**Product: radio-controlled tracked trailer mover**

**Who needs it**
- A hire firm shunts caravans and boat trailers in tight yards and lends the mover to customers. Users are untrained. Units get dropped, left in the rain and driven over stones.

**What it must do**
- Move a 1,500 kg trailer on slopes up to 10%, carrying 300 kg of nose weight.
- Make at least 5 m/min loaded, and never more than 12 m/min.
- Give 30 minutes of mixed yard work per charge.
- Stop, and hold the trailer, when the key is released or the radio or power fails.
- Turn freely under the drawbar, and pitch or roll 10° against it.
- Allow a battery change in the yard with no tool but a coin.

**What it must fit**
- Drawbar brackets already on the fleet. They take a flat tongue 69 mm wide and 5 mm thick, its top 300 mm above ground, reaching 91 mm ahead of the swivel axis and 69 mm behind it.
- The bracket's lip enters a 10 mm gap under the tongue. An 8 x 45 linch pin (DIN 11023), 56 mm behind the axis, must be held above and below the lip.
- Depot chargers: 16.4 V, 3 A, 5.5 x 2.5 mm barrel plug.
- A locker 500 x 500 mm and 350 mm high.
- One person's lift: 25 kg.

**Conditions**
- Rain, puddles, mud, gravel, grass and asphalt.

**Business**
- 2,000 a year; factory cost under €900.
- The maker is a small metalworking firm. Tooling money is limited to €200,000, and fitters work with hand tools and a bench press.

## Design

**What the trailer asks of the tracks**

1. **Pull.** With 2% rolling drag the trailer needs 1,500 x 9.81 x (0.10 + 0.02) = 1,770 N. The mover's own weight on the slope adds 20 N, and 5% track drag on the 3.15 kN it stands on adds 160 N. On drums of 55.4 mm pitch radius that is 1,950 x 0.0554 / 2 = 54 N m each.

2. **Grip.** The nose weight presses the tracks down, so the mover needs no ballast. At 300 kg the rubber needs a friction of 1,790 / 3,150 = 0.57. A lighter nose will slip sooner. At a friction of 0.57, a trailer on 10% with less than about 245 kg on its nose would drag the braked mover downhill. A load cell in the tower must read both nose weight and pull, as a pushed trailer reaches a slope first. The controller must stop while the tracks still grip, with limits for each ground from grip tests.

**Keeping both ends of the tracks down**

3. **Tower 65.5 mm ahead of the middle.** The trailer pulls at the coupling's pivot, 199 mm up, and the flat track run ends 128 mm from the middle.
   - A central tower would rear at (2,950 x 0.128 + 26) / 0.199 = 2.0 kN either way, only 15% over the pull.
   - Set ahead, it holds 3.0 kN with the tower's end leading, but only 1.06 kN the other way.
   - I take the larger margin for climbing. With the blank end leading, the controller limits the pull to 1,050 N and a tilt sensor stops the mover if it starts to rear, as it will sooner under a lighter nose. It must be turned round for a steep climb.
   - But with the blank end uphill, a parked trailer could tip it. The tower must return to the middle, on a flat run of 150 mm each way: (2,950 x 0.150 + 30) / 0.199 = 2.4 kN, a third over the pull, and 438 mm long. Peak torque would pull 2 x 78 / 0.0554 - 180 = 2.6 kN, so the controller must hold the pull to 2.1 kN both ways. The brakes can resist with 2 x 0.2 x 420 / 0.0554 = 3.0 kN, so a sudden stop downhill could still rear it: a gentler brake must be worked out.

4. **A ball under the tongue.** A plain swivel would force the tracks to follow the drawbar: at 10° one end of the 257 mm ground run would lift 45 mm. A 38 mm ball turns endlessly and tilts 12.5° each way. A hardened ring then lands on the ball's retainer, before the 25 mm neck can touch. An overrunning trailer can still rear the mover. I estimate 244 N m on the joint then, so the retainer is a 46.5 mm sleeve that passes this moment to the socket's bore and spares the locking screws.

**Fitting 420:1 inside a track**

5. **Gearmotor plus chain.** A sealed 62 mm planetary gearmotor gives 45 N m. Mounted directly on the drum it would fall short of 54. An 11:15 chain stage gives 45 x 15/11 x 0.97 = 59.5 N m rated and 78 peak. A larger gearbox would cost more and take room in the loop.

6. **Motors crosswise in the loops.** Each is 165 mm long with its brake, and its tail reaches through the body's wall to 3 mm from the middle. Nothing is added to the length, which the locker limits.

7. **Support at both ends of the pinion.** The chain pulls 45 / 0.0225 = 2.0 kN, 25 mm from the shaft's shoulder. Overhung, this would bend the 15 mm shaft at 151 MPa before counting its keyseat. A bearing in a bridge holds the free end. Motor carrier and bridge slide together, 2 mm back, which takes up 1% chain wear.

8. **Drum shaft.** At peak the chain alone puts 2.6 x 126 / 106 = 3.1 kN on the outer 6004 bearing. With the track's pull I estimate 4 kN, against a static rating of 5.

9. **Brake on the motor.** Holding 1,500 kg on 10% takes 41 N m a drum, or 0.1 N m at the motor. A spring-applied brake of 0.2 N m sets whenever its current goes.

**Holding the rubber in line**

10. **Toothed track with central horns.** Forty drum teeth drive the 134 mm wide track, and an aramid ply carries the pull. Horns 12 mm wide run in a 13 mm gap between the halves of every drum and roller, so the horns take the side thrust and the track's edges stay off the plates. The idler's eccentric axle moves it 1.7 mm each way and keeps it square.

11. **Two 6 mm plates a side, in 6061.** Four tie rods join them and serve as roller axles. In steel the four plates would add about 3.5 kg and take the mover, which I estimate at up to 23.5 kg, past 25.

12. **Two 25 mm cross bars in 7075.** The front one takes 3.1 kN from the nose weight, and an overrunning trailer's 1,770 N, which acts 130 mm above the bars, adds up to 2.1 kN. Even if only the outer plates held it, 2,600 N x 130 mm would bend it at 220 MPa, under half its yield.

**A dry box that carries the tower**

13. **Extruded 6063 body.** One profile gives the box, the channel that grips the tower's foot, the beads for the cap screws and the shelves for the tower's support. A folded steel box would need rails welded on and its seams sealed.

14. **Battery from below.** Twelve high-drain 18650 cells of 3.0 Ah (4S3P) give 14.8 V and 9.0 Ah, and suit the 16.4 V charger. At 133 Wh the pack is over 100 Wh, so it ships as fully regulated dangerous goods. A top hatch would break the deck where rain collects. The pack stands above the floor, behind a 5 mm aluminium hatch with two coin-slot screws. The price is that the mover must be tipped on its side.

15. **Electronics and leads.** The board stands on an aluminium tray that carries its heat to the floor. The antenna sits in the plastic end cap, clear of the metal. Battery leads run in saddles under the deck, with slack to draw the tray out. No cable crosses a moving joint. The latching power button cuts the bridges and sets the brakes directly.

**Making 2,000 a year**

- Extruded: body and drums, then machined.
- Moulded: ASA caps and covers, acetal skids, PC-ABS battery parts. One cap mould serves both ends, so the cap has holes that a blank film covers.
- Laser cut: plates, levers, tower foot and tongue. Each frame plate serves left and right, with lead-ins on both faces.
- Turned: shafts, rods, rollers and ball joint.
- Pressed and cured: the tracks, rubber round the aramid ply.
- Bought: gearmotors, chains, bearings, cells, connectors and O-rings.

**Putting it together**

1. Slide the tower foot and its support into the body and screw them together; pass the cross bars through.
2. Build each inner plate with rods, shafts and inner roller and drum halves.
3. Slide on the track, then the outer halves, then the outer plate with its gearmotor.
4. Tension the track. Fit the closed chain with both sprockets together, set its slack and clamp the bridge.
5. Fit skids, tabs and covers, then battery bay, board tray and caps.
6. Grease and close the ball joint on the bench, drop it in, and fit the head.
7. Insert the pack and hatch.

**Service:** the cover comes off with four screws and gives access to chain and track tension. The board slides out with the tracks on.

**Check against the brief**

- 1,500 kg on 10%: the torque (59.5 against 54 N m) suffices on hard ground with the tower's end leading only if the drags of 2% and 5% hold, which must be measured. Missed with the blank end leading, where 1,050 N allows about 5%. The rated torque covers only 3.4% of rolling drag. Unpaved ground takes about 5%, so 10% is missed on gravel, mud and grass, where grip is lower too; the slope they allow is to be tested.
- 300 kg nose weight: met. If one rod a side takes it all, each roller bearing carries 400 N, or 790 with a stone under one half of the track, against a static rating of 1 kN.
- Speed: 9.1 m/min unloaded, or 10.4 on a full charge, against 12, met on the level. Speed on a descent is to be tested. About 7 loaded is an estimate, to be tested.
- 30 minutes: met if mixed work averages 195 W, which is assumed and to be measured. 195 W for half an hour is 97.5 Wh. The 16.4 V charger fills the pack to only about 92%, or 14.8 x 9.0 x 0.92 = 123 Wh, so that power lasts 38 minutes. Cells of 2.2 Ah would give 90 Wh and 28 minutes. A continuous full climb at 35 A would empty the pack in about 14 minutes, and the unvented motors may overheat first; how long they can climb must be worked out.
- Stop and hold: met on brake torque, twice the need, with the tower's end uphill and a friction of 0.47. Missed on 10% with the blank end uphill: the standing trailer's 1,470 N exceed the 1,060 N at which the mover rears. Stopping distance is to be tested.
- Turn and tilt: endless turning and 12.5° of tilt against 10°, met.
- Battery change: a coin is enough, met, with the mover on its side.
- Bracket, pin and charger: met. The tongue is 69 x 5 mm, 300 up, 91 ahead and 69 behind; two eyes 10 apart hold the 8 x 45 pin, 56 behind; the socket is 5.5 x 2.5.
- Locker: 440 x 403 x 312 mm including the pin's head, or 440 x 438 x 312 with the longer tracks, in 500 x 500 x 350, met.
- 25 kg: the pieces add up to an estimated 23.5 kg, or 24.5 with the longer tracks. Not shown: only 0.5 kg is left for the load cell, so it must be weighed, and lightened if over.
- Rain, puddles, stones and drops: to be tested.
- Hand tools and bench press: not enough for the pack's spot welds and ultrasonic seam, so it must be bought assembled or their machines costed.
- Cost, tooling and output: not shown. €900, €200,000 and 2,000 a year must be checked against quotes and fitting times. The shared cap mould, the unhanded plates and the smaller gearbox with a chain serve them.

The model that follows has neither the central tower on longer tracks nor the load cell. These, the pull limit and the brakes hold up its release, as a trailer could run away. Still to be worked out are the chain and the motors' places for drums 22 mm further out, a new way for the battery leads and their saddle, which are where the tower's support would stand, and a place for the load cell between ball and body. Would less than 10% do on soft ground?

design.py (build123d, millimetres) builds the pieces and their assembly, and ends with product, the parts list, where each made piece names the folder of its shop programs. Its other words: bodies: what moves as one, the first standing still; joins: how the copies of a body hold; joints: a tree, each at 0 in the pose drawn; stops: copies that meet at the end of a range; couples: gears, screws, belts and cables; rolls: how it runs on the floor; cables: drawn only; order: each copy with the way it comes from, and how far; show: about six seconds of the product at work; along: threaded on before the wire is fixed; carries: the load of its use; yearly: how many are made in a year; spec: the ratings, loads, sizes and flows of such a product; drives: what moves each axis; tools: tool points with their payload. Part 1 of 4:

FILE: design.py
"""Tracked trailer mover for 1,500 kg: two chain-driven rubber tracks, an extruded body and a ball-jointed tower."""
from functools import cache
from math import asin, atan2, cos, degrees, pi, radians, sin, sqrt, tan

from build123d import *

# X runs across, Y along with the control end at +Y. Sizes along X are those of the right side.

# ---------------------------------------------------------------- track
ROWS, ROW_PITCH, TEETH_A_ROW = 33, 26.1, 3
TOOTH_PITCH = ROW_PITCH / TEETH_A_ROW
DRUM_TEETH = 40
PITCH_R = DRUM_TEETH * TOOTH_PITCH / (2 * pi)
AXLE_Y = (ROWS * TEETH_A_ROW - DRUM_TEETH) * TOOTH_PITCH / 4
AXLE_Z = 69  # also the radius over the lugs
CORD_T, CORD_W = 1, 128  # the ply that carries the pull lies at the teeth's roots, under 2.6 of rubber and 3 from each edge
BELT_R, LAND_R, TOOTH_R = 58.5, PITCH_R - CORD_T / 2, 52.5  # back of the belt, its inner land, the tips of its teeth
TOOTH_ROOT, TOOTH_TIP, TOOTH_FOOT = 5.4, 4, 0.4
TRACK_X, TRACK_W = 132, 134
LUG_ROOT, LUG_TOP, LUG_RIB = 12.5, 6.5, 1.5
LUG_PITCH, LUG_GAP, LUG_GAP_FOOT, LUG_STAGGER = 27.5, 10, 4.5, 4.5
LUG_BEVEL, LUG_BEVEL_DROP = 10, 4.5
FIRST_ROW_Y = 1.25 * ROW_PITCH  # so a row stands at the very front, and the teeth lie alike above and below
GUIDE_R, GUIDE_ROOT, GUIDE_TIP = 48.5, (17, 12), (12.5, 9.5)  # a guide horn inside each row, along and across; it passes 3 under the rods' collars
GUIDE_GAP = 13  # the horns run between the two halves of every drum and roller

# ---------------------------------------------------------------- body
BODY_HALF, BODY_END, BODY_WALL, BODY_CORNER = 53, 162, 4, 2
FLOOR_Z, FLOOR_T = 41, 3.5
SILL_X, SILL_T = 32, 8  # thick strips of the floor that carry the board's tray and take the bay's screws
DECK_Z, DECK_T = 161.5, 4
CHANNEL_HALF, GROOVE_HALF, GROOVE_H = 40.5, 51, 5.8
WING_X, WING_Z, WING_R, WING_T, WING_TIP = 35, 88.5, 85, 3, 92.3  # centre and radius of the wing's arc
FLUTES, FLUTE_FROM, FLUTE_STEP, FLUTE_R, FLUTE_DEPTH = 7, 19, 3.5, 1.3, 0.8  # angles from the upright
PORT_BOSS, PORT_TAP = 4, (4, 15, 18)  # solid beads in the profile, drilled and tapped for the caps' screws
PORT_FACE_R = 6.6  # the gasket passes inside each screw on this face
UPPER_PORT, LOWER_PORT = (51.2, 158), (49.2, 44.8)
SHELF_X, SHELF_T, SHELF_PLAY = 41, 2.5, 0.6  # two ribs on which the tower's support slides in
SPOT_X, SPOT_PLAY = 52.5, 0.6  # spot faces for the frame rings and the seal collars
LEAD_IN = 0.5  # at the mouths of bores

# ---------------------------------------------------------------- end cap
CAP_Y, CAP_LAP, CAP_WALL, CAP_PLAY, CAP_DRAFT = 160, 2, 2.5, 0.2, 1.5
CAP_NOSE, CAP_NOSE_Z, CAP_BOW_R, CAP_CROWN_R = 41.5, 105, 127, 190
EAR_Z, CAP_EDGE_R, CAP_SEAT = 147, 1.5, 6.5
TRUNK_HALF, TRUNK_R = 54, 4  # the trunk stands back from the rim's flange
LAP_PLAY = 0.9  # the rim is rebated where it laps over the profile, which strays by 0.5 a side
GASKET_T, GASKET_GAP, LAND_W, GASKET_NOTCH = 3, 2, 2, 6.6  # the cap's land squeezes the gasket until its four sleeves meet the body
SLEEVE_D, SLEEVE_HOLE, SLEEVE_BORE, SLEEVE_SLIT, SLEEVE_L = 6, 5.9, 4.6, 0.6, CAP_SEAT - CAP_LAP  # a split steel sleeve, sprung into its hole, takes the preload of each screw in caps and covers
RECESS_HALF, LEDGE_Z, RECESS_FOOT_Z, RECESS_LIP_ANGLE, RECESS_R = 38.8, 161, 103.5, 28, 2
PANEL_Z, PANEL_OUT, PANEL_LEAN = 132, 30, 11.5  # middle of the panel: height, depth from the rim, lean
PANEL_W, PANEL_H, PANEL_T = 73, 54, 0.5
BEZEL_PLAY, BEZEL_W, BEZEL_H = 0.3, 1, 0.8  # a bead round the film
BUMP_R, BUMP_OUT, BUMP_EDGE_R = 11.4, 31.5, 1.2
RAIL_Z, RAIL_H, RAIL_DEPTH, RAIL_WEB = 173.5, 4, 8, 3
WINDOWS, WINDOW_PITCH, WINDOW_W, WINDOW_H, WINDOW_Z = 5, 15.4, 12.2, 5.5, 165.8
WELL_D, WELL_RELIEF, WELL_WALL = 14.4, 0.6, 1.6
LOUVRE_ZS, LOUVRE_H, LOUVRE_DEPTH, LOUVRE_HALF, LOUVRE_R = (83.5, 67, 50.5), 7, 1.2, 40.5, 1.2
NOTCH_X, NOTCH_ZS = 47, (113.5, 118, 132, 136.5)  # finger notch in each side
SCALLOP, SCALLOP_R = (42.5, 51.5), 7
JACK_AT, BUTTON_AT, LAMP_AT = (-23, 143.5), (21, 120), (-23, 120)  # across and height, seen from outside
PANEL_THREAD, BUTTON_D, PIPE_D = 12, 15, 3
PANEL_SEAL_T, PANEL_SEAL_GAP = 1, 0.8  # rubber washers under socket and button
LED_ATS, LED_WINDOW = ((-10, 114), (0, 114)), 6  # red and white indicators shine through the film
LAMP_BOARD_AT, LAMP_BOARD_OUT, LAMP_BOARD_W, LAMP_BOARD_H = (-13, 116), 21, 48, 24
LAMP_SCREWS = ((-19, -6), (19, 6))  # on the lamp board
LAMP_HEADER_AT = (2, 6)

# ---------------------------------------------------------------- side cover and guide tabs
COVER_X, COVER_R, COVER_WALL, COVER_DRAFT = 203, 50.5, 2.2, 1.5
DOME_R, DOME_SHOULDER, DOME_H, DOME_MID = 40, 5.2, 17.2, (28.5, 13)
LABEL_R, LABEL_DEPTH = 15.5, 0.6
POST_Y, POST_DZ = 41, 40.5  # cover screws
BOSS_D, BOSS_H, BOSS_BORE, BOSS_SEAT, BOSS_EDGE_R = 11.5, 7.6, 8, 3.6, 0.7
BOSS_RELIEF = 0.3  # the cover stands on its skirt; each sleeve is so proud of its boss at both ends, so a screw clamps only the sleeve
TAB_Y, TAB_X, TAB_T, TAB_FOOT, TAB_TOP = 71, 202.5, 2, 106.5, 146
TAB_FLAT, TAB_FLARE, TAB_ANGLE, TAB_BEND_R = 17, 5, 25, 2
TAB_SCREW_Z, TAB_SCREW_DY = 111.5, 4.2
BLOCK_W, BLOCK_H, BLOCK_TOP, SLOT_PLAY = 30, 12, 50, 0.3  # the block behind each tab fills the cover's slot
POCKET_W, POCKET_TOP, POCKET_H, POCKET_EDGE_R = 35, 49, 9.2, 1.4
POCKET_STEP = (2, 2.4)  # a shoulder beside each pocket: width, height

# ---------------------------------------------------------------- track frame
PLATE_T, INNER_X, OUTER_X = 6, 58, 180  # each plate's face toward the body
PLATE_R, PLATE_FOOT, PLATE_TOE_R = 50, 46.5, 20  # both plates stay inside the teeth, 6 over those of the ground run, so only the horns take side thrust
SPAN, OUTSIDE = OUTER_X - INNER_X - PLATE_T, OUTER_X + PLATE_T
MID_X = OUTER_X - SPAN / 2
END_PLAY = 0.4  # what shafts and rings are short of their room
BAR_YS, BAR_D, BAR_SPIGOT, BAR_SPIGOT_L, BAR_TAP = (-52, 59.5), 25, 16, 5, (8, 30, 34)  # a tapped hole: size, depth of thread, depth drilled
BAR_COUNTERBORE = (8.5, 10)  # diameter, depth: the thread begins behind it, so each screw stretches over 15 and keeps its preload
BAR_FLATS, BAR_FLATS_X = (22, 12), 160  # for a spanner: across, length
FRAME_RING = (32, 26, INNER_X - SPOT_X - END_PLAY / 4)  # outside, bore, length
BEARINGS = {"6004": (20, 42, 12, 27), "6902": (15, 28, 7, 19.2), "6801": (12, 21, 5, 14.9)}  # sealed: bore, outside, width, inner ring
DRIVE_BEARING, IDLER_BEARING, PINION_BEARING, ROLLER_BEARING = (BEARINGS[name] for name in ("6004", "6902", "6902", "6801"))
SEAT_GRIP, ACETAL_GRIP, SHAFT_PLAY = 0.02, 0.18, 0.02  # N7 in aluminium; acetal gains 0.13 on its bearing at 70 C and damp, and still grips; g6 under what slides on
ROLLER_YS, ROLLER_D, ROLLER_BORE, ROLLER_RECESS = (-67.5, -28.5, 28.5, 67.5), 28, 17, 0.5  # the foremost stands under the tower
ROLLER_DZ, ROLLER_L = TOOTH_R - ROLLER_D / 2, (SPAN - GUIDE_GAP) / 2 - 0.5
ROD_COLLAR, ROD_FLATS, ROD_SPIGOT, ROD_SPIGOT_L, ROD_TAP = 14, 13, 8, 4, (5, 14, 17)  # the tie rods are the rollers' axles
SKID_R, SKID_TOP, SKID_HALF, SKID_W, SKID_RAMP = 48, 38, 146, 13.5, (16, 4.5)  # 4.5 over the teeth of the ground run, so it is clear at the rated load
SKID_BACK, SKID_SOLE, SKID_RIB_T, SKID_RIB_YS, SKID_DRAIN = 4, 3, 2, (7, 19, 47.5, 58.5, 77, 90, 103, 117, 130), 0.8
SKID_SCREW_YS, SKID_SCREW_DZ, SKID_RELIEFS = (-110, -53, 0, 53, 110), 42, (15.8, 10.5, 8.2)  # reliefs round washers, posts and screws' heads
SKID_HOLE, SKID_SLOTS = 4.5, (1.5, 0.7, 0, 0.7, 1.5)  # ISO 273 medium; the middle screw places the skid, and the others' holes are so much longer, for its shrinkage and heat
POST_AF, POST_HEX_L, POST_NOSE, POST_STUD, POST_RELIEF, POST_TAP = 8, 10, 7, PLATE_T, (3, 1.2), (4, 9, 10.5)
POST_L = COVER_X + BOSS_SEAT - SLEEVE_L - OUTSIDE
HOUSING_T, HOUSING_FLANGE, HOUSING_D, HOUSING_SPIGOT, HOUSING_LIP, HOUSING_PCD = 11, (66, 4), 48, (48, 4), 37, 58  # flange and spigot: diameter, length
SPACER_D, SPACER_T = 25, 2
DRUM_L, DRUM_RIM_R, DRUM_SPOKES, DRUM_SPOKE_T = (SPAN - GUIDE_GAP) / 2 - 2, 49.8, 6, 2.4  # a drum is two such halves
GROOVE_TOP, GROOVE_FOOT, GROOVE_R = 6.5, 4.7, 52.1  # tooth spaces of the drums
HUB_D, DRIVE_RECESS_D, IDLER_BORE, IDLER_RECESS = 34, 69, 24, 1
HUB_END = (SPAN - END_PLAY) / 2 - HOUSING_T - SPACER_T  # from the middle of the drive shaft
DRIVE_X = MID_X + END_PLAY / 2  # the outer bearing locates the drive shaft
SHAFT_D, SHAFT_COLLAR = 22, 26
DRUM_KEY, WHEEL_KEY, PINION_KEY = (6, 32), (6, 28), (5, 32)  # DIN 6885 A: width, length; at the rated torque they bear 42, 109 and 111 MPa
KEY_DEPTH = {5: (3, 2.3), 6: (3.5, 2.8)}  # DIN 6885: in the shaft, in the hub
CLIPS = {15: (14.3, 1, 2.4), 20: (19, 1.2, 2.6)}  # DIN 471 circlips by their shaft: groove, thickness, width
AXLE_COLLAR, AXLE_THROW, AXLE_JOURNAL, AXLE_PLAY, AXLE_SQUARE, AXLE_OUT = 18, 2, 10, 0.06, 8, 7  # the idler's axle is an eccentric, which tensions the track
LEVER_T, LEVER_HUB, LEVER_SLOT_R, LEVER_RIM, LEVER_SWING, LEVER_SCREW_ANGLE = 5, 22, 22, 8, 60, 15  # 60 degrees each way move the idler 1.7

# ---------------------------------------------------------------- gearmotor and chain
GEARBOX_D, GEARBOX_L, MOTOR_D, MOTOR_L, BRAKE_D, BRAKE_L, MOTOR_Z = 62, 80, 45, 66, 35, 19, 73
PILOT_D, PILOT_L, MOTOR_PCD, MOTOR_SHAFT_D, MOTOR_COLLAR, MOTOR_SHAFT_L = 38, 2, 52, 15, 2.5, 43.5
MOTOR_HOLE, PINION_HOLE = 50, 31
COLLAR_D, COLLAR_T, COLLAR_PLAY = 61, INNER_X - SPOT_X - END_PLAY / 4, 0.3  # a collar rides on each motor's can and seals its hole in the body
MOTOR_RING, MOTOR_RING_GROOVE = (MOTOR_D, 2), (48.1, 2.7)  # O-ring in its bore: bore and cord; the groove's diameter and width; squeezed 22%
COLLAR_RING, COLLAR_STEP = (54, 2.5), 1.8  # O-ring on its face, round a step of this depth; squeezed 24%
CARRIER_T, CARRIER_HALF, CARRIER_LEAN, CARRIER_R = 12, 27, 13, 7.5  # it leans so that its front post passes over the cross bar
CARRIER_POSTS, CARRIER_CLAMPS = ((-37.5, 0), (34, 0)), ((-33, -13), (-33, 13))  # M8 and M5
SLIDE_BACK, SLIDE_AHEAD = 2, 0.5  # the carrier's slots take up 1% of wear in the chain
BRIDGE_T, BRIDGE_R, BRIDGE_END_R, BRIDGE_LIP, BRIDGE_POST, BRIDGE_POST_GRIP, BRIDGE_SOCKET, BRIDGE_SEAT = 8, 18.5, 11.5, 24, 16, 0.05, 1.5, 4
CHAIN_PITCH, CHAIN_ROLLER, CHAIN_INSIDE, CHAIN_PIN, CHAIN_OVER_PINS = 12.7, 8.51, 7.75, 4.45, 17  # ISO 606 08B-1: 18 kN to break; it pulls 2 kN rated, 2.6 at peak
CHAIN_PLATES = ((11.8, 1.6), (10.9, 1.5))  # inner and outer: height, thickness
LINKS, PINION_TEETH, WHEEL_TEETH, CHAIN_X, CHAIN_SLACK = 32, 11, 15, 195.5, 0.1
SPROCKET_T, SEAT_R, FLANK_ANGLE = 7.2, 4.35, 25
PINION_HUB, WHEEL_HUB = (26, 32.5), (34, 28.5)  # diameter, length
GEARBOX_RATIO, GEARBOX_NM, GEARBOX_PEAK_NM, MOTOR_RPM, CHAIN_EFFICIENCY = 308, 45, 59, 11000, 0.97
BRAKE_NM = 0.2  # 1,500 kg on 10% turn each motor with 0.1, before any friction
GEARBOX_X = OUTER_X - CARRIER_T

# ---------------------------------------------------------------- tower
TOWER_Y, FOOT_W, FOOT_L, FOOT_T, STOP_SCREW_X = 65.5, 101, 125, 5, 45.5
STOP_SEAT_Z = 172
SUPPORT_W, SUPPORT_L, SUPPORT_T, SUPPORT_SCREW_DY = 88, 50, 8, 10
SUPPORT_WASHER = (14, 8.7, 1)  # it seals each screw's hole in the deck: outside, bore, thickness
SOCKET_D, SOCKET_BORE, SOCKET_TOP, SOCKET_FLARE, SOCKET_SCREW_Z = 62, 50, 215, 4.5, 207
BALL_D, BALL_Z, BALL_PLAY = 38, 199, 0.1
NECK_D, DOG_D, DOG_L, DOG_R = 25, 5.5, 4.3, 20.7
DOG_HOLE = (6, 4.1)  # each dog point seats in the cone of a blind hole: diameter, depth
RETAINER_D, RETAINER_PROUD, SKIRT_L, SKIRT_PLAY = 49.9, 0.5, 30, 0.1  # the retainer is a sleeve that fills the socket round the seat
SEAT_D, SEAT_RECESS, GREASE_POCKET = 44, (38, 6.5), (16, 21)  # the recess's depth is from the seat's foot, the pocket's from the ball's centre
WEEP = (5, 2.5)  # a notch through the feet of seat and socket: width, height
BALL_RING, BALL_RING_GROOVE = (37.5, 2), (41.2, 2.7)  # O-ring on the ball: bore and cord; the groove's diameter and width
SOCKET_RING, SOCKET_RING_GROOVE, SOCKET_RING_Z = (47.5, 1.5), (47.7, 2.1), 13.8  # the same round the retainer, so high over the ball's centre
HEAD_D, HEAD_WALL, HEAD_Z, PLUG_H, PLUG_BEAD, PLUG_BRIM, SET_SCREW_Z, TOP_Z = 52, 3, 221, 13, 1, 1, 6.7, 300
STUD_D, STUD_L, STUD_FLAT, STUD_TAP = 20, 17, 9, (8, 16, 20)  # the stud's end stands so far over the head's edge
HEAD_DRAIN_D = 4  # through the tube's side, outside the joint: it lets out the rain that the top plate's hole lets in
TOP_T, TOP_HALF, TOP_BACK, TOP_STRAIGHT, NOSE_Y, NOSE_R, TOP_HOLE = 5, 34.5, 40, 10, 68, 23, 15
LUG_HALF, LUG_Z, EYE_Y, EYE_R, EYE_HOLE, LUG_BEAD = 24, 280, 56, 13, 9, 4
PIN_D, PIN_L, PIN_HEAD, PIN_RING_D, PIN_WIRE = 8, 45, (13, 11.5, 11.5), 47, 3.2  # DIN 11023 linch pin
PIN_RING_UP, PIN_RING_LEAN = 6.3, 8
TILT, NECK_TILT = 12.5, 14  # the stop ring lands on the retainer before the neck or the head can touch
STOP_RING_D, STOP_RING_FLAT, STOP_RING_SUNK, STOP_RING_PLAY = 39, 26, 1.5, 0.2  # its cone begins outside the flat; its top lies in a recess of the plug

# ---------------------------------------------------------------- battery
BAY_Y, BAY_FLANGE, BAY_FLANGE_T, PACK_WALL, PACK_DRAFT, PACK_PLAY = -111, (100, 95), 2.5, 2, 1, 0.4
PACK_LIFT, LID_T = 10, 2.5  # the pack stands so far up in its bay, wholly above the floor
HATCH, HATCH_T, HATCH_RAMP = (103, 95), 5, (6, 30)  # a skid plate under it, with a ramp at each end: run and angle
BAY_SCREW, DOWEL_HOLE = (42, 32), 7.5  # the heads of the bay's screws stand in holes of the hatch, and take the push of a stone
LATCH_X, LATCH_L, LATCH_HOLE, LATCH_SINK, LATCH_SUNK = 42.5, 14, 6.6, 13.4, 0.4  # two countersunk M6 screws lock the hatch, their heads sunk in its face
LATCH_NUT, LATCH_WASHER, LATCH_WASHER_HOLE = (10, 16), (10, 5.8, 3), 11  # a blind steel insert in the sill, and a rubber washer that keeps each screw in the hatch
LID_FOOT, LID_FOOT_Y, GRIP, GRIP_BEAD = (40, 1.8), 40, (1.8, 44, 9), (1.1, 2.4)  # the feet on which the pack stands; the finger grip, and its bead's stand and height
PACK_KEY, PACK_KEY_Y, BAY_RIB, BAY_RIB_ATS, BAY_RIB_PLAY = (2, 2), 18, 2, (20, 26), 0.1  # the pack goes in one way round only, between ribs
CELL_D, CELL_L, CELL_PITCH, CELLS_ACROSS, CELLS_ALONG = 18.4, 65, 19, 3, 4  # 18650 cells, 4S3P
HOLDER, LINK_T, PAD_T, PAD_GAP, GUARD_H = (58, 77, 8), 0.3, 3, 2, 4.4
PACK_ROOM = (HOLDER[0] + 0.6, HOLDER[1] + 0.6)  # under the case's roof
PACK_H = 2 * PAD_GAP + 2 * LINK_T + CELL_L + GUARD_H
PACK_SPREAD = 2 * PACK_H * tan(radians(PACK_DRAFT))
PACK_MOUTH = tuple(v + PACK_SPREAD for v in PACK_ROOM)
BAY_SPREAD = PACK_LIFT * tan(radians(PACK_DRAFT))
BAY_MOUTH = tuple(v + 2 * (PACK_WALL + PACK_PLAY + BAY_SPREAD) for v in PACK_MOUTH)
BAY_H, BAY_BOSS_H, BAY_SEAL = PACK_LIFT + PACK_H + PACK_WALL + GASKET_GAP, 7, (28, 20)
BAY_OPENING, BAY_PLUG_H = (71.5, 90.5), 8
XT60, XT60_NOSE, XT60_POLES, XT60_SCREWS, XT60_LEAD = (15.6, 8.2), (13.4, 6, 7), 7.2, 25, 0.5  # Amass XT60 plug; its cut corners are at minus

# ---------------------------------------------------------------- control board
BOARD_Y, BOARD_W, BOARD_L, BOARD_T = 93, 84, 120, 1.6
TRAY_Z, TRAY_T, TRAY_W, TRAY_L, TRAY_BEND_R, STANDOFF_L = 86, 2, 91, 126, 2, 6
TRAY_LEG_FROM, TRAY_FOOT = -20, 16  # the legs begin ahead of the cross bar
TRAY_SCREWS = [(x, y) for x in (-36.5, 36.5) for y in (-5, 48)]
BOARD_Z = TRAY_Z + STANDOFF_L
BOARD_SCREWS = [(x, y) for x in (-37, 37) for y in (-55, 12, 55)]
POWER_ATS = {"battery": (0, -53), "left": (-23, -53), "right": (23, -53)}
SIGNAL_ATS = {"panel": (21, 53), "front lamps": (22, 43), "rear lamps": (22, 34), "left": (-33, 24), "right": (33, 24)}
RECEIVER_AT, FUSE_ATS = (-20, 33), ((-5, -35), (5, -35))
COAX_AT, COAX_D = (0, 22, 11), 1.13  # where the antenna's lead leaves the receiver's U.FL connector
ANTENNA, ANTENNA_AT = (15, 6, 0.2), (24, 143.5)  # stuck behind the control panel's seat, 23 beyond the end of the metal body
THERMAL_PAD, THERMAL_PAD_T, THERMAL_PAD_ATS = (26, 20), 4.5, ((-23, -24), (23, -24))  # one under each bridge
SADDLE_YS, SADDLE, SADDLE_WALL = (-70, 20), (26, 16), 1.5
XH3, XH4, VH4, VH_PITCH = (9.9, 5.8, 7), (12.4, 5.8, 7), (15.8, 8.5, 9.4), 3.96  # JST headers: no plug fits another kind's

TAP_DRILL = {4: 3.3, 5: 4.2, 6: 5, 8: 6.8, 10: 8.5}
TAPPING_HOLE = 2.3
LOW = (Align.CENTER, Align.CENTER, Align.MIN)
HIGH = (Align.CENTER, Align.CENTER, Align.MAX)
SIDES = (-1, 1)


# ================================================================ shapes that several pieces use
def polar(r, angle):
    return r * cos(radians(angle)), r * sin(radians(angle))


def polygon(points, radius=0):
    """A face through the points, taken counter-clockwise, with round corners."""
    points = [tuple(p)[:2] for p in points]
    turn = sum(a[0] * b[1] - a[1] * b[0] for a, b in zip(points, points[1:] + points[:1]))
    with BuildSketch() as sketch:
        Polygon(*(points if turn > 0 else points[::-1]), align=None)
        if radius:
            fillet(sketch.vertices(), radius)
    return sketch.face()


def patch(x0, x1, y0, y1, radius=0):
    return polygon([(x0, y0), (x1, y0), (x1, y1), (x0, y1)], radius)


def centred(size, radius=0, grow=0):
    return patch(-size[0] / 2 - grow, size[0] / 2 + grow, -size[1] / 2 - grow, size[1] / 2 + grow, radius)


def disc(d, at=(0, 0)):
    return Pos(*at) * Face(Wire.make_circle(d / 2))


def long_hole(d, longer, at):
    with BuildSketch() as hole:
        with Locations(at):
            SlotCenterToCenter(longer, d) if longer else Circle(d / 2)
    return hole.face()


def prism(face, z0, z1, lean=0):
    """The face lies at z0 and narrows by the draft angle on its way to z1."""
    with BuildPart() as part:
        extrude(face, amount=abs(z1 - z0), dir=(0, 0, 1))
        if lean:
            draft(part.faces().filter_by(Plane.XY, reverse=True), Plane.XY, lean)
    return Pos(0, 0, z0) * (part.part if z1 > z0 else part.part.mirror(Plane.XY))


def blended(solid, radius):
    """The solid with the edges of its top face rounded."""
    with BuildPart() as part:
        add(solid)
        fillet(part.faces().sort_by(Axis.Z)[-1].edges(), radius)
    return part.part


def turned(points):
    """A profile of (radius, z) turned about Z."""
    with BuildPart() as part:
        revolve(Plane.XZ * polygon(points), Axis.Z)
    return part.part


def ring(outside, hole, length):
    with BuildPart() as part:
        Cylinder(outside / 2, length, align=LOW)
        Hole(hole / 2)
    return part.part


def bore(d, z0, z1, at=(0, 0)):
    """A hole with a lead-in at both mouths."""
    r = d / 2
    return Pos(*at) * turned([(0, z0), (r + LEAD_IN, z0), (r, z0 + LEAD_IN), (r, z1 - LEAD_IN), (r + LEAD_IN, z1), (0, z1)])


def pocket(d, mouth, floor):
    """A seat with a lead-in."""
    r = d / 2
    return turned([(0, mouth), (r + LEAD_IN, mouth), (r, mouth + (LEAD_IN if floor > mouth else -LEAD_IN)), (r, floor), (0, floor)])


def clip_groove(d, z):
    return Pos(0, 0, z) * ring(d + 1, CLIPS[d][0], CLIPS[d][1] + 0.1)


def drilled(d, thread, depth):
    """A blind tapped hole that runs down from z = 0."""
    tap_drill = TAP_DRILL[d]
    return turned([(0, 0), (d / 2, 0), (d / 2, -thread), (tap_drill / 2, -thread), (tap_drill / 2, -depth), (0, -depth - 0.3 * tap_drill)])


def keyseat(key, d, z):
    """The seat of a parallel key, on the +X side of a shaft along Z."""
    with BuildPart() as part:
        with BuildSketch(Plane.YZ.offset(d / 2 - KEY_DEPTH[key[0]][0])):
            with Locations((0, z)):
                SlotOverall(key[1], key[0], rotation=90)
        extrude(amount=key[0])
    return part.part


def keyed_bore(d, key):
    with BuildSketch() as sketch:
        Circle(d / 2)
        Rectangle(d / 2 + KEY_DEPTH[key[0]][1], key[0], align=(Align.MIN, Align.CENTER))
    return sketch.face()


def both_ways(shape):
    return [shape, shape.mirror(Plane.YZ)]


def flipped(shape):
    """The shape, and the same at the other end of a piece that is centred on z = 0."""
    return [shape, shape.mirror(Plane.XY)]


# ================================================================ track and drums
def on_track(s):
    """The place s along the pitch line from the front of the top run, backward: Y points away from the drums."""
    run, arc = 2 * AXLE_Y, pi * PITCH_R
    half, s = divmod(s % (2 * run + 2 * arc), run + arc)
    place = Pos(AXLE_Y - s, 0) if s <= run else Pos(-AXLE_Y, 0) * Rot(0, 0, degrees((s - run) / PITCH_R))
    return Rot(0, 0, 180 * half) * place


ROW_PLACES = [on_track(AXLE_Y - FIRST_ROW_Y + k * ROW_PITCH) for k in range(ROWS)]


def lug_row(shift):
    """Four lugs on a low rib; their gaps are shifted along Z."""
    with BuildPart() as row:
        extrude(polygon([(-LUG_ROOT / 2, BELT_R - 1), (LUG_ROOT / 2, BELT_R - 1), (LUG_TOP / 2, AXLE_Z), (-LUG_TOP / 2, AXLE_Z)]), amount=TRACK_W / 2, both=True)
        for k in (-1, 0, 1):
            z, foot = shift + k * LUG_PITCH, BELT_R + LUG_RIB
            gap = polygon([(foot, z - LUG_GAP_FOOT / 2), (AXLE_Z, z - LUG_GAP / 2), (AXLE_Z, z + LUG_GAP / 2), (foot, z + LUG_GAP_FOOT / 2)])
            extrude(Plane.YZ * gap, amount=LUG_ROOT, both=True, mode=Mode.SUBTRACT)
        for end in SIDES:
            bevel = polygon([(AXLE_Z, end * TRACK_W / 2), (AXLE_Z, end * (TRACK_W / 2 - LUG_BEVEL)), (AXLE_Z - LUG_BEVEL_DROP, end * TRACK_W / 2)])
            extrude(Plane.YZ * bevel, amount=LUG_ROOT, both=True, mode=Mode.SUBTRACT)
    return row.part


def guide_horn():
    """In line with the frame's middle; Z points toward the body."""
    with BuildPart() as horn:
        for r, size in ((PITCH_R, GUIDE_ROOT), (GUIDE_R, GUIDE_TIP)):
            with BuildSketch(Plane.XZ.offset(-r)):
                with Locations((0, TRACK_X - MID_X)):
                    Rectangle(*size)
        loft()
    return horn.part


@cache
def track_inside():
    """The room within the toothed loop."""
    flank = [(TOOTH_TIP / 2, TOOTH_R), (TOOTH_ROOT / 2, LAND_R - TOOTH_FOOT), (TOOTH_ROOT / 2 - 0.1, BELT_R)]
    tooth = polygon(flank + [(-x, r) for x, r in flank[::-1]])
    with BuildSketch() as sketch:
        SlotCenterToCenter(2 * AXLE_Y, 2 * LAND_R)
        add([on_track(AXLE_Y - FIRST_ROW_Y + k * TOOTH_PITCH) * tooth for k in range(ROWS * TEETH_A_ROW)], mode=Mode.SUBTRACT)
    return sketch.face()


def make_track_cord():
    with BuildPart() as ply:
        with BuildSketch():
            SlotCenterToCenter(2 * AXLE_Y, 2 * (LAND_R + CORD_T))
            SlotCenterToCenter(2 * AXLE_Y, 2 * LAND_R, mode=Mode.SUBTRACT)
        extrude(amount=CORD_W / 2, both=True)
    return ply.part


@cache
def make_track():
    rows, horn = [lug_row(LUG_STAGGER), lug_row(-LUG_STAGGER)], guide_horn()
    with BuildPart() as track:
        with BuildSketch():
            SlotCenterToCenter(2 * AXLE_Y, 2 * BELT_R)
            add(track_inside(), mode=Mode.SUBTRACT)
        extrude(amount=TRACK_W / 2, both=True)
        add([place * rows[k % 2] for k, place in enumerate(ROW_PLACES)])
        add([place * horn for place in ROW_PLACES])
        add(make_track_cord(), mode=Mode.SUBTRACT)
    return track.part


@cache
def drum_section(hole):
    """Toothed rim, spokes and hub, as extruded."""
    flare = (GROOVE_TOP - GROOVE_FOOT) / 2
    space = polygon([(GROOVE_R, -GROOVE_FOOT / 2), (2 * LAND_R - GROOVE_R, -GROOVE_TOP / 2 - flare), (2 * LAND_R - GROOVE_R, GROOVE_TOP / 2 + flare), (GROOVE_R, GROOVE_FOOT / 2)])
    with BuildSketch() as voids:
        Circle(DRUM_RIM_R)
        Circle(HUB_D / 2, mode=Mode.SUBTRACT)
        with PolarLocations(DRUM_RIM_R / 2, DRUM_SPOKES):
            Rectangle(DRUM_RIM_R + 1, DRUM_SPOKE_T, mode=Mode.SUBTRACT)
        fillet(voids.vertices(), 2)
    with BuildSketch() as section:
        Circle(LAND_R)
        with PolarLocations(0, DRUM_TEETH):
            add(space, mode=Mode.SUBTRACT)
        add(voids.sketch, mode=Mode.SUBTRACT)
        Circle(hole / 2, mode=Mode.SUBTRACT)
    return section.face()


HUB_L, IDLER_POCKET = HUB_END - GUIDE_GAP / 2, IDLER_BEARING[2] + IDLER_RECESS


def make_drive_drum():
    # One half; z = 0 is its face toward the guide horns
    with BuildPart() as drum:
        extrude(drum_section(SHAFT_D), amount=DRUM_L)
        add(prism(disc(DRIVE_RECESS_D), HUB_L, DRUM_L), mode=Mode.SUBTRACT)  # room for the bearing housing
        add(bore(SHAFT_D, 0, HUB_L), mode=Mode.SUBTRACT)
        extrude(keyed_bore(SHAFT_D, DRUM_KEY), amount=DRUM_L, mode=Mode.SUBTRACT)
    return drum.part


def make_idler_drum():
    # One half, on two bearings
    seat = IDLER_BEARING[1] - SEAT_GRIP
    with BuildPart() as drum:
        extrude(drum_section(IDLER_BORE), amount=DRUM_L)
        add([pocket(seat, 0, IDLER_POCKET), pocket(seat, DRUM_L, DRUM_L - IDLER_POCKET)], mode=Mode.SUBTRACT)
    return drum.part


SHAFT_TAIL = HUB_END + SPACER_T + DRIVE_BEARING[2]  # outer end of each bearing seat
WHEEL_CLIP_Z = SHAFT_TAIL + SPACER_T + WHEEL_HUB[1]
SHAFT_END = WHEEL_CLIP_Z + 3
DRUM_KEY_Z, WHEEL_KEY_Z = HUB_END - HUB_L / 2, WHEEL_CLIP_Z - WHEEL_HUB[1] / 2


def make_drive_shaft():
    r, seat, end = (SHAFT_D - SHAFT_PLAY) / 2, DRIVE_BEARING[0] / 2, (DRIVE_BEARING[0] - SHAFT_PLAY) / 2
    half = [(SHAFT_COLLAR / 2, GUIDE_GAP / 2), (r, GUIDE_GAP / 2), (r, HUB_END - 0.4), (r - 0.4, HUB_END), (seat, HUB_END)]
    with BuildPart() as shaft:
        add(turned([(0, -SHAFT_TAIL), (seat - 0.6, -SHAFT_TAIL), (seat, 0.6 - SHAFT_TAIL), *[(x, -z) for x, z in half[::-1]], *half,
                    (seat, SHAFT_TAIL), (end, SHAFT_TAIL + 1), (end, SHAFT_END - 0.4), (end - 0.4, SHAFT_END), (0, SHAFT_END)]))
        add([*flipped(keyseat(DRUM_KEY, SHAFT_D, DRUM_KEY_Z)), keyseat(WHEEL_KEY, DRIVE_BEARING[0], WHEEL_KEY_Z), clip_groove(DRIVE_BEARING[0], WHEEL_CLIP_Z)], mode=Mode.SUBTRACT)
    return shaft.part


AXLE_SHOULDER, AXLE_SEAT = (SPAN - END_PLAY) / 2, GUIDE_GAP / 2 + IDLER_RECESS
AXLE_TAIL, LEVER_Z = SPAN / 2 + PLATE_T - 0.5, SPAN / 2 + PLATE_T
SQUARE_Z, AXLE_END = LEVER_Z - 0.5, LEVER_Z + LEVER_T + AXLE_OUT
CLIP_Z = GUIDE_GAP / 2 + DRUM_L - IDLER_RECESS + END_PLAY / 2


def idler_axle_blank():
    """The axle before its journals are cut."""
    r = (IDLER_BEARING[0] - SHAFT_PLAY) / 2
    half = [(AXLE_COLLAR / 2, AXLE_SEAT), (r, AXLE_SEAT), (r, AXLE_SHOULDER - 0.3), (r - 0.3, AXLE_SHOULDER)]
    with BuildPart() as blank:
        add(turned([(0, -AXLE_TAIL), (r - 0.3, -AXLE_TAIL), *[(x, -z) for x, z in half[::-1]], *half, (r - 0.3, AXLE_END), (0, AXLE_END)]))
    return blank.part


def make_idler_axle():
    # Both journals stand off its axis toward +X, so the idler stays square as it is moved; a spanner turns it by its square
    r = (AXLE_JOURNAL - AXLE_PLAY) / 2
    with BuildPart() as axle:
        add(idler_axle_blank())
        add(flipped(clip_groove(IDLER_BEARING[0], CLIP_Z)), mode=Mode.SUBTRACT)
        Box(AXLE_COLLAR + 1, AXLE_COLLAR + 1, 2 * AXLE_SHOULDER, mode=Mode.INTERSECT)
        with Locations((AXLE_THROW, 0)):
            add(turned([(0, -AXLE_TAIL), (r - 0.4, -AXLE_TAIL), (r, 0.4 - AXLE_TAIL), (r, AXLE_END - 0.4), (r - 0.4, AXLE_END), (0, AXLE_END)]))
            add(prism(disc(AXLE_COLLAR) - centred((AXLE_SQUARE, AXLE_SQUARE)), SQUARE_Z, AXLE_END), mode=Mode.SUBTRACT)
    return axle.part


def make_tension_lever():
    # It sits on the axle's square, and two screws through its slot clamp it to the outer plate
    sweep = LEVER_SWING + LEVER_SCREW_ANGLE
    with BuildPart() as lever:
        with BuildSketch():
            with BuildLine():
                arc = CenterArc((0, 0), LEVER_SLOT_R, -sweep, 2 * sweep)
                Polyline(arc @ 1, (0, 0), arc @ 0)
            make_face()
            offset(amount=LEVER_RIM)
            Circle(LEVER_HUB / 2)
            SlotArc(arc, LEVER_T, mode=Mode.SUBTRACT)
            RectangleRounded(AXLE_SQUARE + 0.15, AXLE_SQUARE + 0.15, 0.8, mode=Mode.SUBTRACT)
        extrude(amount=LEVER_T)
    return lever.part


HOUSING_HOLES = [polar(HOUSING_PCD / 2, 45 + 90 * k) for k in range(4)]


def make_bearing_housing():
    seat, (flange, flange_t), (spigot, spigot_l) = DRIVE_BEARING[1] - SEAT_GRIP, HOUSING_FLANGE, HOUSING_SPIGOT
    r, pilot, top = HOUSING_D / 2, (spigot - 0.04) / 2, HOUSING_T + spigot_l
    with BuildPart() as housing:
        add(turned([(HOUSING_LIP / 2, 0), (r - 0.5, 0), (r, 0.5), (r, HOUSING_T - flange_t), (flange / 2, HOUSING_T - flange_t), (flange / 2, HOUSING_T), (pilot, HOUSING_T), (pilot, top - 0.5), (pilot - 0.5, top), (HOUSING_LIP / 2, top)]))
        add(pocket(seat, 0, DRIVE_BEARING[2]), mode=Mode.SUBTRACT)
        with Locations(*HOUSING_HOLES):
            Hole(2.25)
    return housing.part


def make_bearing_spacer():
    return ring(SPACER_D, DRIVE_BEARING[0] + 0.1, SPACER_T)


# ================================================================ chain drive
def pitch_r(teeth):
    return CHAIN_PITCH / 2 / sin(pi / teeth)


def chain_spans(centres):
    """The chain's slant, and the links in a strand, round the wheel and round the pinion."""
    slant = degrees(asin((pitch_r(WHEEL_TEETH) - pitch_r(PINION_TEETH)) / centres))
    return slant, centres * cos(radians(slant)) / CHAIN_PITCH, WHEEL_TEETH * (180 + 2 * slant) / 360, PINION_TEETH * (180 - 2 * slant) / 360


def chain_centres():
    """The centre distance at which the links just close."""
    centres = AXLE_Y
    for _ in range(8):
        _, strand, wheel, pinion = chain_spans(centres)
        centres += (LINKS - 2 * strand - wheel - pinion) * CHAIN_PITCH / 2
    return centres

CENTRES = chain_centres() - CHAIN_SLACK  # set by sliding the motor's carrier
MOTOR_Y = AXLE_Y - sqrt(CENTRES ** 2 - (MOTOR_Z - AXLE_Z) ** 2)
CHAIN_ANGLE = degrees(atan2(AXLE_Z - MOTOR_Z, AXLE_Y - MOTOR_Y))
CHAIN_RUN = -CHAIN_ANGLE * WHEEL_TEETH / 360  # so many links on from the line of centres, the wheel's key points straight ahead


def chain_pin(k):
    """The place k links on from the front of the wheel; the pinion is at the origin and the wheel on +X."""
    if k > LINKS / 2:
        return Vector(chain_pin(LINKS - k).X, -chain_pin(LINKS - k).Y)
    slant, strand, wheel, _ = chain_spans(CENTRES)
    on_wheel = lambda a: Vector(CENTRES, 0) + Vector(*polar(pitch_r(WHEEL_TEETH), a))
    on_pinion = lambda a: Vector(*polar(pitch_r(PINION_TEETH), a))
    along = (k - wheel / 2) / strand
    if along <= 0:
        return on_wheel(k * 360 / WHEEL_TEETH)
    return on_wheel(90 + slant) * (1 - along) + on_pinion(90 + slant) * along if along < 1 else on_pinion(180 - (LINKS / 2 - k) * 360 / PINION_TEETH)


def make_chain():
    pins = [chain_pin(k + CHAIN_RUN) for k in range(LINKS)]
    links = [Pos((a + b) / 2) * Rot(0, 0, degrees(atan2(b.Y - a.Y, b.X - a.X))) for a, b in zip(pins, pins[1:] + pins[:1])]
    with BuildPart() as chain:
        for first, (height, thickness) in enumerate(CHAIN_PLATES):
            z = CHAIN_INSIDE / 2 + first * (CHAIN_PLATES[0][1] + 0.1)
            with BuildSketch(Plane.XY.offset(z), Plane.XY.offset(-z - thickness)):
                with Locations(*links[first::2]):
                    SlotCenterToCenter(CHAIN_PITCH, height)
            extrude(amount=thickness)
        with Locations(*pins):
            Cylinder(CHAIN_ROLLER / 2, CHAIN_INSIDE)
            Cylinder(CHAIN_PIN / 2, CHAIN_OVER_PINS)
    return chain.part


def tip_r(teeth):
    return round(pitch_r(teeth) + 2.3, 1)


@cache
def sprocket_outline(teeth):
    a = radians(FLANK_ANGLE)
    touch = Vector(-SEAT_R * sin(a), SEAT_R * cos(a))
    mouth = touch + Vector(cos(a), sin(a)) * CHAIN_PITCH / 2
    with BuildSketch() as space:
        with BuildLine():
            ThreePointArc(touch, (-SEAT_R, 0), (touch.X, -touch.Y))
            Polyline(touch, mouth, (mouth.X, -mouth.Y), (touch.X, -touch.Y))
        make_face()
    with BuildSketch() as outline:
        Circle(tip_r(teeth))
        with PolarLocations(pitch_r(teeth), teeth):
            add(space.sketch, mode=Mode.SUBTRACT)
    return outline.face()


def sprocket_blank(teeth, hub, hole, start):
    """Hub and toothed disc before the teeth are cut; z = 0 is the chain's middle."""
    r, h, t, tip, z0, z1 = hole / 2, hub[0] / 2, SPROCKET_T / 2, tip_r(teeth), start - CHAIN_X, start + hub[1] - CHAIN_X
    return turned([(r + 0.4, z0), (h - 0.5, z0), (h, z0 + 0.5), (h, -t), (tip - 3, -t), (tip, 1 - t), (tip, t - 1), (tip - 3, t), (h, t), (h, z1 - 0.5), (h - 0.5, z1), (r, z1), (r, z0 + 0.4)])


PINION = (PINION_TEETH, PINION_HUB, MOTOR_SHAFT_D, GEARBOX_X + MOTOR_COLLAR)
WHEEL = (WHEEL_TEETH, WHEEL_HUB, DRIVE_BEARING[0], DRIVE_X + SHAFT_TAIL + SPACER_T)


def sprocket(sizes, key):
    with BuildPart() as wheel:
        add(sprocket_blank(*sizes))
        extrude(sprocket_outline(sizes[0]), amount=sizes[1][1], both=True, mode=Mode.INTERSECT)
        extrude(keyed_bore(sizes[2], key), amount=sizes[1][1], both=True, mode=Mode.SUBTRACT)
    return wheel.part


def make_motor_sprocket():
    return sprocket(PINION, PINION_KEY)


def make_drum_sprocket():
    return sprocket(WHEEL, WHEEL_KEY)


MOTOR_SCREWS = [polar(MOTOR_PCD / 2, 45 + 90 * k) for k in range(4)]
MOTOR_TAIL, TERMINAL_R, TERMINAL_L = GEARBOX_L + MOTOR_L, 20, 7
PINION_KEY_Z, PINION_CLIP_Z = MOTOR_COLLAR + PINION_HUB[1] / 2, MOTOR_COLLAR + PINION_HUB[1]
BRIDGE_X = GEARBOX_X + MOTOR_SHAFT_L - PINION_BEARING[2]
BRIDGE_POST_L = BRIDGE_X + BRIDGE_SOCKET - OUTSIDE


def make_gearmotor():
    # It lies in the wet, so it is unvented, with O-rings at its flanges and a lip seal on its shaft; the brake on its tail is set by springs whenever its coil has no current
    back, collar = -MOTOR_TAIL - BRAKE_L, MOTOR_SHAFT_D / 2 + 2.05
    with BuildPart() as unit:
        add(turned([(0, back), (BRAKE_D / 2 - 1.5, back), (BRAKE_D / 2, back + 1.5), (BRAKE_D / 2, -MOTOR_TAIL), (MOTOR_D / 2 - 1.5, -MOTOR_TAIL), (MOTOR_D / 2, 1.5 - MOTOR_TAIL), (MOTOR_D / 2, -GEARBOX_L),
                    (GEARBOX_D / 2 - 1, -GEARBOX_L), (GEARBOX_D / 2, 1 - GEARBOX_L), (GEARBOX_D / 2, 0), (PILOT_D / 2 - 0.02, 0), (PILOT_D / 2 - 0.02, PILOT_L), (collar, PILOT_L), (collar, -15), (0, -15)]))
        with Locations(*MOTOR_SCREWS):
            Cylinder(2.5, 12, align=HIGH, mode=Mode.SUBTRACT)  # M5
        with Locations(*[(way * TERMINAL_R, 0, -MOTOR_TAIL) for way in SIDES]):
            Box(1, 6.3, TERMINAL_L, align=HIGH)
    return unit.part


def make_gearmotor_shaft():
    r, collar = MOTOR_SHAFT_D / 2 - 0.01, MOTOR_SHAFT_D / 2 + 2
    with BuildPart() as shaft:
        add(turned([(0, -14.95), (collar, -14.95), (collar, MOTOR_COLLAR), (r, MOTOR_COLLAR), (r, MOTOR_SHAFT_L - 0.5), (r - 0.5, MOTOR_SHAFT_L), (0, MOTOR_SHAFT_L)]))
        add([keyseat(PINION_KEY, MOTOR_SHAFT_D, PINION_KEY_Z), clip_groove(MOTOR_SHAFT_D, PINION_CLIP_Z)], mode=Mode.SUBTRACT)
    return shaft.part


def hull(circles):
    """The outline of a band stretched over the circles, which are given counter-clockwise as centre and radius."""
    centres, radii = [Vector(*at) for at, _ in circles], [r for _, r in circles]
    steps = [(centres[k] - centres[k - 1], radii[k - 1] - radii[k]) for k in range(len(circles))]
    normals = [degrees(atan2(step.Y, step.X) + asin(drop / step.length)) - 90 for step, drop in steps]
    with BuildSketch() as outline:
        with BuildLine():
            for k, (centre, r) in enumerate(zip(centres, radii)):
                Line(centres[k - 1] + Vector(*polar(radii[k - 1], normals[k])), centre + Vector(*polar(r, normals[k])))
                CenterArc(centre, r, normals[k], (normals[(k + 1) % len(circles)] - normals[k]) % 360)
        make_face()
    return outline.face()


def carrier_outline():
    corners = [(at, CARRIER_HALF - abs(at[1])) for at in MOTOR_SCREWS]
    (back, front), (low, high) = ([(at, CARRIER_R) for at in ats] for ats in (CARRIER_POSTS, CARRIER_CLAMPS))
    return hull([front, *corners[:2], high, back, low, *corners[2:]])


def make_motor_carrier():
    # z = 0 lies on the gearbox; its top slides on the outer plate
    with BuildPart() as carrier:
        extrude(carrier_outline(), amount=CARRIER_T)
        add(pocket(PILOT_D, 0, CARRIER_T), mode=Mode.SUBTRACT)
        with Locations(*[(*at, CARRIER_T) for at in MOTOR_SCREWS]):
            CounterBoreHole(2.75, 4.75, CARRIER_T / 2)
        for places, d in ((CARRIER_POSTS, 8), (CARRIER_CLAMPS, 5)):
            with Locations(*places):
                Hole(d / 2)  # tapped
    return carrier.part


def bridge_outline():
    back, front = ((at, BRIDGE_END_R) for at in CARRIER_POSTS)
    return hull([front, ((0, 0), BRIDGE_R), back, ((0, 0), BRIDGE_R)])


def make_pinion_bridge():
    # Its bearing carries the free end of the gearbox's shaft, and three quarters of the chain's pull; it finds its place on the shaft before it is clamped
    with BuildPart() as bridge:
        extrude(bridge_outline(), amount=BRIDGE_T)
        Hole(BRIDGE_LIP / 2)
        add(pocket(PINION_BEARING[1] - SEAT_GRIP, 0, PINION_BEARING[2]), mode=Mode.SUBTRACT)
        with Locations(*[(*at, BRIDGE_T) for at in CARRIER_POSTS]):
            CounterBoreHole(4.25, 7.5, BRIDGE_T - BRIDGE_SEAT)
        with Locations(*CARRIER_POSTS):
            Cylinder((BRIDGE_POST - BRIDGE_POST_GRIP) / 2, BRIDGE_SOCKET, align=LOW, mode=Mode.SUBTRACT)
    return bridge.part


def make_bridge_post():
    with BuildPart() as post:
        Cylinder(BRIDGE_POST / 2, BRIDGE_POST_L, align=LOW)
        chamfer(post.edges().filter_by(GeomType.CIRCLE), 0.3)
        Hole(4.25)
    return post.part


def make_seal_collar():
    # It floats between body and inner plate and follows the motor as the carrier slides, so both rings keep an even squeeze; z = 0 faces the body
    step = COLLAR_RING[0] / 2
    with BuildPart() as collar:
        add(turned([(0, 0), (step, 0), (step, COLLAR_STEP), (COLLAR_D / 2, COLLAR_STEP), (COLLAR_D / 2, COLLAR_T), (0, COLLAR_T)]))
        add(pocket(MOTOR_D + COLLAR_PLAY, COLLAR_T, 0), mode=Mode.SUBTRACT)
        with Locations((0, 0, COLLAR_T / 2)):
            Cylinder(MOTOR_RING_GROOVE[0] / 2, MOTOR_RING_GROOVE[1], mode=Mode.SUBTRACT)
    return collar.part


# ================================================================ track frame; a plate's X runs along, its Y up from the axles
def on_carrier(at):
    return tuple(Vector(MOTOR_Y, MOTOR_Z - AXLE_Z) + Vector(*at).rotate(Axis.Z, CARRIER_LEAN))[:2]


POST_ATS = [(a * POST_Y, b * POST_DZ) for b in SIDES for a in SIDES]
ROD_ATS = [(y, -ROLLER_DZ) for y in ROLLER_YS]
BAR_ATS = [(y, 0) for y in BAR_YS]
SLIDE_MID = (SLIDE_AHEAD - SLIDE_BACK) / 2
MOTOR_AT, JOURNAL_AT = (MOTOR_Y + SLIDE_MID, MOTOR_Z - AXLE_Z), (-AXLE_Y, AXLE_THROW)
HOUSING_SCREWS = [(AXLE_Y + x, y) for x, y in HOUSING_HOLES]
TAB_SCREWS = [(a * TAB_Y + b * TAB_SCREW_DY, TAB_SCREW_Z - AXLE_Z) for a in SIDES for b in SIDES]
SKID_SCREWS = [(y, -SKID_SCREW_DZ) for y in SKID_SCREW_YS]
LEVER_SCREWS = [(JOURNAL_AT[0] + x, JOURNAL_AT[1] + y) for x, y in (polar(LEVER_SLOT_R, way * LEVER_SCREW_ANGLE) for way in SIDES)]
PLATE_FITS = ((HOUSING_SPIGOT[0], [(AXLE_Y, 0)]), (AXLE_JOURNAL, [JOURNAL_AT]), (ROD_SPIGOT, ROD_ATS))
INNER_FITS, OUTER_FITS = ((*PLATE_FITS, (d, BAR_ATS)) for d in (BAR_D, BAR_SPIGOT))
OUTER_TAPS = HOUSING_SCREWS + POST_ATS + TAB_SCREWS + SKID_SCREWS + LEVER_SCREWS


def plate_blank():
    with BuildSketch() as blank:
        SlotCenterToCenter(2 * AXLE_Y, 2 * PLATE_R)
        add(patch(-2 * AXLE_Y, 2 * AXLE_Y, -2 * PLATE_R, -PLATE_FOOT), mode=Mode.SUBTRACT)
        fillet(blank.vertices().group_by(Axis.Y)[0], PLATE_TOE_R)
    return blank.face()


def inner_outline():
    with BuildSketch() as outline:
        add(plate_blank())
        add(disc(MOTOR_HOLE, MOTOR_AT), mode=Mode.SUBTRACT)
    return outline.face()


def outer_outline():
    with BuildSketch() as outline:
        add(plate_blank())
        add(disc(PINION_HOLE, MOTOR_AT), mode=Mode.SUBTRACT)
        for places, d in ((CARRIER_POSTS, 8.5), (CARRIER_CLAMPS, 5.5)):
            with Locations(*[(x + SLIDE_MID, y) for x, y in map(on_carrier, places)]):
                SlotCenterToCenter(SLIDE_BACK + SLIDE_AHEAD, d, mode=Mode.SUBTRACT)
    return outline.face()


def frame_plate(outline, fits, taps):
    # It serves left and right, so both faces have their lead-ins
    with BuildPart() as plate:
        extrude(outline, amount=PLATE_T)
        add([bore(d, 0, PLATE_T, at) for d, places in fits for at in places], mode=Mode.SUBTRACT)
        with Locations(*taps):
            Hole(2)  # M4
    return plate.part


def make_inner_plate():
    return frame_plate(inner_outline(), INNER_FITS, HOUSING_SCREWS)


def make_outer_plate():
    return frame_plate(outer_outline(), OUTER_FITS, OUTER_TAPS)


ROD_END, ROD_SEAT = SPAN / 2 + ROD_SPIGOT_L, GUIDE_GAP / 2 + ROLLER_RECESS
ROLLER_POCKET = ROLLER_BEARING[2] + ROLLER_RECESS


def make_tie_rod():
    r, spigot = (ROLLER_BEARING[0] - SHAFT_PLAY) / 2, (ROD_SPIGOT - 0.08) / 2
    half = [(ROD_COLLAR / 2, ROD_SEAT), (r, ROD_SEAT), (r, SPAN / 2 - 0.4), (r - 0.4, SPAN / 2), (spigot, SPAN / 2), (spigot, ROD_END - 0.4), (spigot - 0.4, ROD_END), (0, ROD_END)]
    with BuildPart() as rod:
        add(turned([(x, -z) for x, z in half[::-1]] + half))
        Box(ROD_FLATS, 2 * ROD_COLLAR, 2 * ROD_END, mode=Mode.INTERSECT)  # flats on the collar for a spanner
        add(flipped(Pos(0, 0, ROD_END) * drilled(*ROD_TAP)), mode=Mode.SUBTRACT)
    return rod.part


def make_load_roller():
    # One half, on two bearings; the horns' side thrust goes from its end face straight to the plate
    seat = ROLLER_BEARING[1] - ACETAL_GRIP
    with BuildPart() as roller:
        Cylinder(ROLLER_D / 2, ROLLER_L, align=LOW)
        chamfer(roller.edges().filter_by(GeomType.CIRCLE), 0.5)
        Hole(ROLLER_BORE / 2)
        add([pocket(seat, 0, ROLLER_POCKET), pocket(seat, ROLLER_L, ROLLER_L - ROLLER_POCKET)], mode=Mode.SUBTRACT)
    return roller.part


def on_sole(y, lift=0):
    """A point over the skid's sole, which rises toward both ends."""
    run, rise = SKID_RAMP
    return y, lift - SKID_R + max(0, abs(y) - SKID_HALF + run) * rise / run


def make_track_skid():
    # Only a stone between the rollers lifts the track's edge as far as this sole, which keeps it off plate and cover
    toe, (washer, post, head) = SKID_HALF - SKID_RAMP[0], SKID_RELIEFS
    outline = polygon([(-SKID_HALF, -SKID_TOP), *map(on_sole, (-SKID_HALF, -toe, toe, SKID_HALF)), (SKID_HALF, -SKID_TOP)], 1)
    ribs = sorted(way * y for y in (*SKID_RIB_YS, SKID_HALF - SKID_RIB_T / 2) for way in SIDES)
    bays = [(a + SKID_RIB_T / 2, b - SKID_RIB_T / 2) for a, b in zip(ribs, ribs[1:])]
    reliefs = [disc(washer, ROD_ATS[0]), disc(washer, ROD_ATS[-1]), *(hull([(rod, washer / 2), (at, post / 2)]) for rod, at in zip(ROD_ATS[1:], POST_ATS[:2]))]
    with BuildPart() as skid:
        add(prism(outline, 0, SKID_W, 0.5))
        add([prism(polygon([(a, 0), on_sole(a, SKID_SOLE), on_sole(b, SKID_SOLE), (b, 0)], 0.8), SKID_W, SKID_BACK, 0.5) for a, b in bays], mode=Mode.SUBTRACT)
        add([prism(relief, SKID_W, 0, 0.5) for relief in reliefs], mode=Mode.SUBTRACT)
        for at, longer in zip(SKID_SCREWS, SKID_SLOTS):
            add([prism(long_hole(head, longer, at), SKID_W, SKID_BACK, 0.5), prism(long_hole(SKID_HOLE, longer, at), 0, SKID_BACK)], mode=Mode.SUBTRACT)
    return skid.part


def make_cover_post():
    # Its M4 stud goes into the outer plate; its nose centres the cover and takes the cover's screw
    corner, root, relief = POST_AF / 2 / cos(radians(30)), POST_RELIEF[0] / 2, POST_RELIEF[1]
    with BuildPart() as post:
        add(turned([(0, -POST_STUD), (root, -POST_STUD), (2, 0.5 - POST_STUD), (2, -relief), (root, -relief), (root, 0), (corner, 0), (corner, POST_HEX_L),
                    (POST_NOSE / 2, POST_HEX_L), (POST_NOSE / 2, POST_L - 0.4), (POST_NOSE / 2 - 0.4, POST_L), (0, POST_L)]))
        with BuildSketch():
            RegularPolygon(corner, 6)
        extrude(amount=POST_L, both=True, mode=Mode.INTERSECT)
        add(Pos(0, 0, POST_L) * drilled(*POST_TAP), mode=Mode.SUBTRACT)
    return post.part


BAR_END = OUTER_X + BAR_SPIGOT_L


def make_cross_bar():
    # The outer plates are clamped on its shoulders, so no screw pulls on the body's walls
    r, spigot, (clear, deep) = (BAR_D - 0.06) / 2, (BAR_SPIGOT - 0.05) / 2, BAR_COUNTERBORE
    half = [(r, OUTER_X - 0.8), (r - 0.8, OUTER_X), (spigot, OUTER_X), (spigot, BAR_END - 0.8), (spigot - 0.8, BAR_END), (0, BAR_END)]
    with BuildPart() as bar:
        add(turned([(x, -z) for x, z in half[::-1]] + half))
        with Locations(*[(a * (BAR_FLATS[0] + BAR_D) / 2, 0, b * BAR_FLATS_X) for a in SIDES for b in SIDES]):
            Box(BAR_D, BAR_D, BAR_FLATS[1], mode=Mode.SUBTRACT)
        add(flipped(Pos(0, 0, BAR_END) * drilled(*BAR_TAP)), mode=Mode.SUBTRACT)
        add(flipped(Pos(0, 0, BAR_END) * turned([(0, 0), (clear / 2, 0), (clear / 2, -deep), (0, -deep - 0.3 * clear)])), mode=Mode.SUBTRACT)
    return bar.part


def make_frame_ring():
    return ring(*FRAME_RING)


# ================================================================ side cover (Z outward from its flange) and guide tabs
COVER_BACK = OUTSIDE - COVER_X  # the skirt stands on the outer plate


def oval(profile):
    """A profile of (distance from the line between the axles, z) run round the oval."""
    with BuildPart() as part:
        half = Plane.YZ * profile
        for turn in (0, 180):
            extrude(Rot(0, 0, turn) * half, amount=AXLE_Y, both=True)
            add(Rot(0, 0, turn) * Pos(-AXLE_Y, 0) * Solid.revolve(half, 180, Axis.Z))
    return part.part
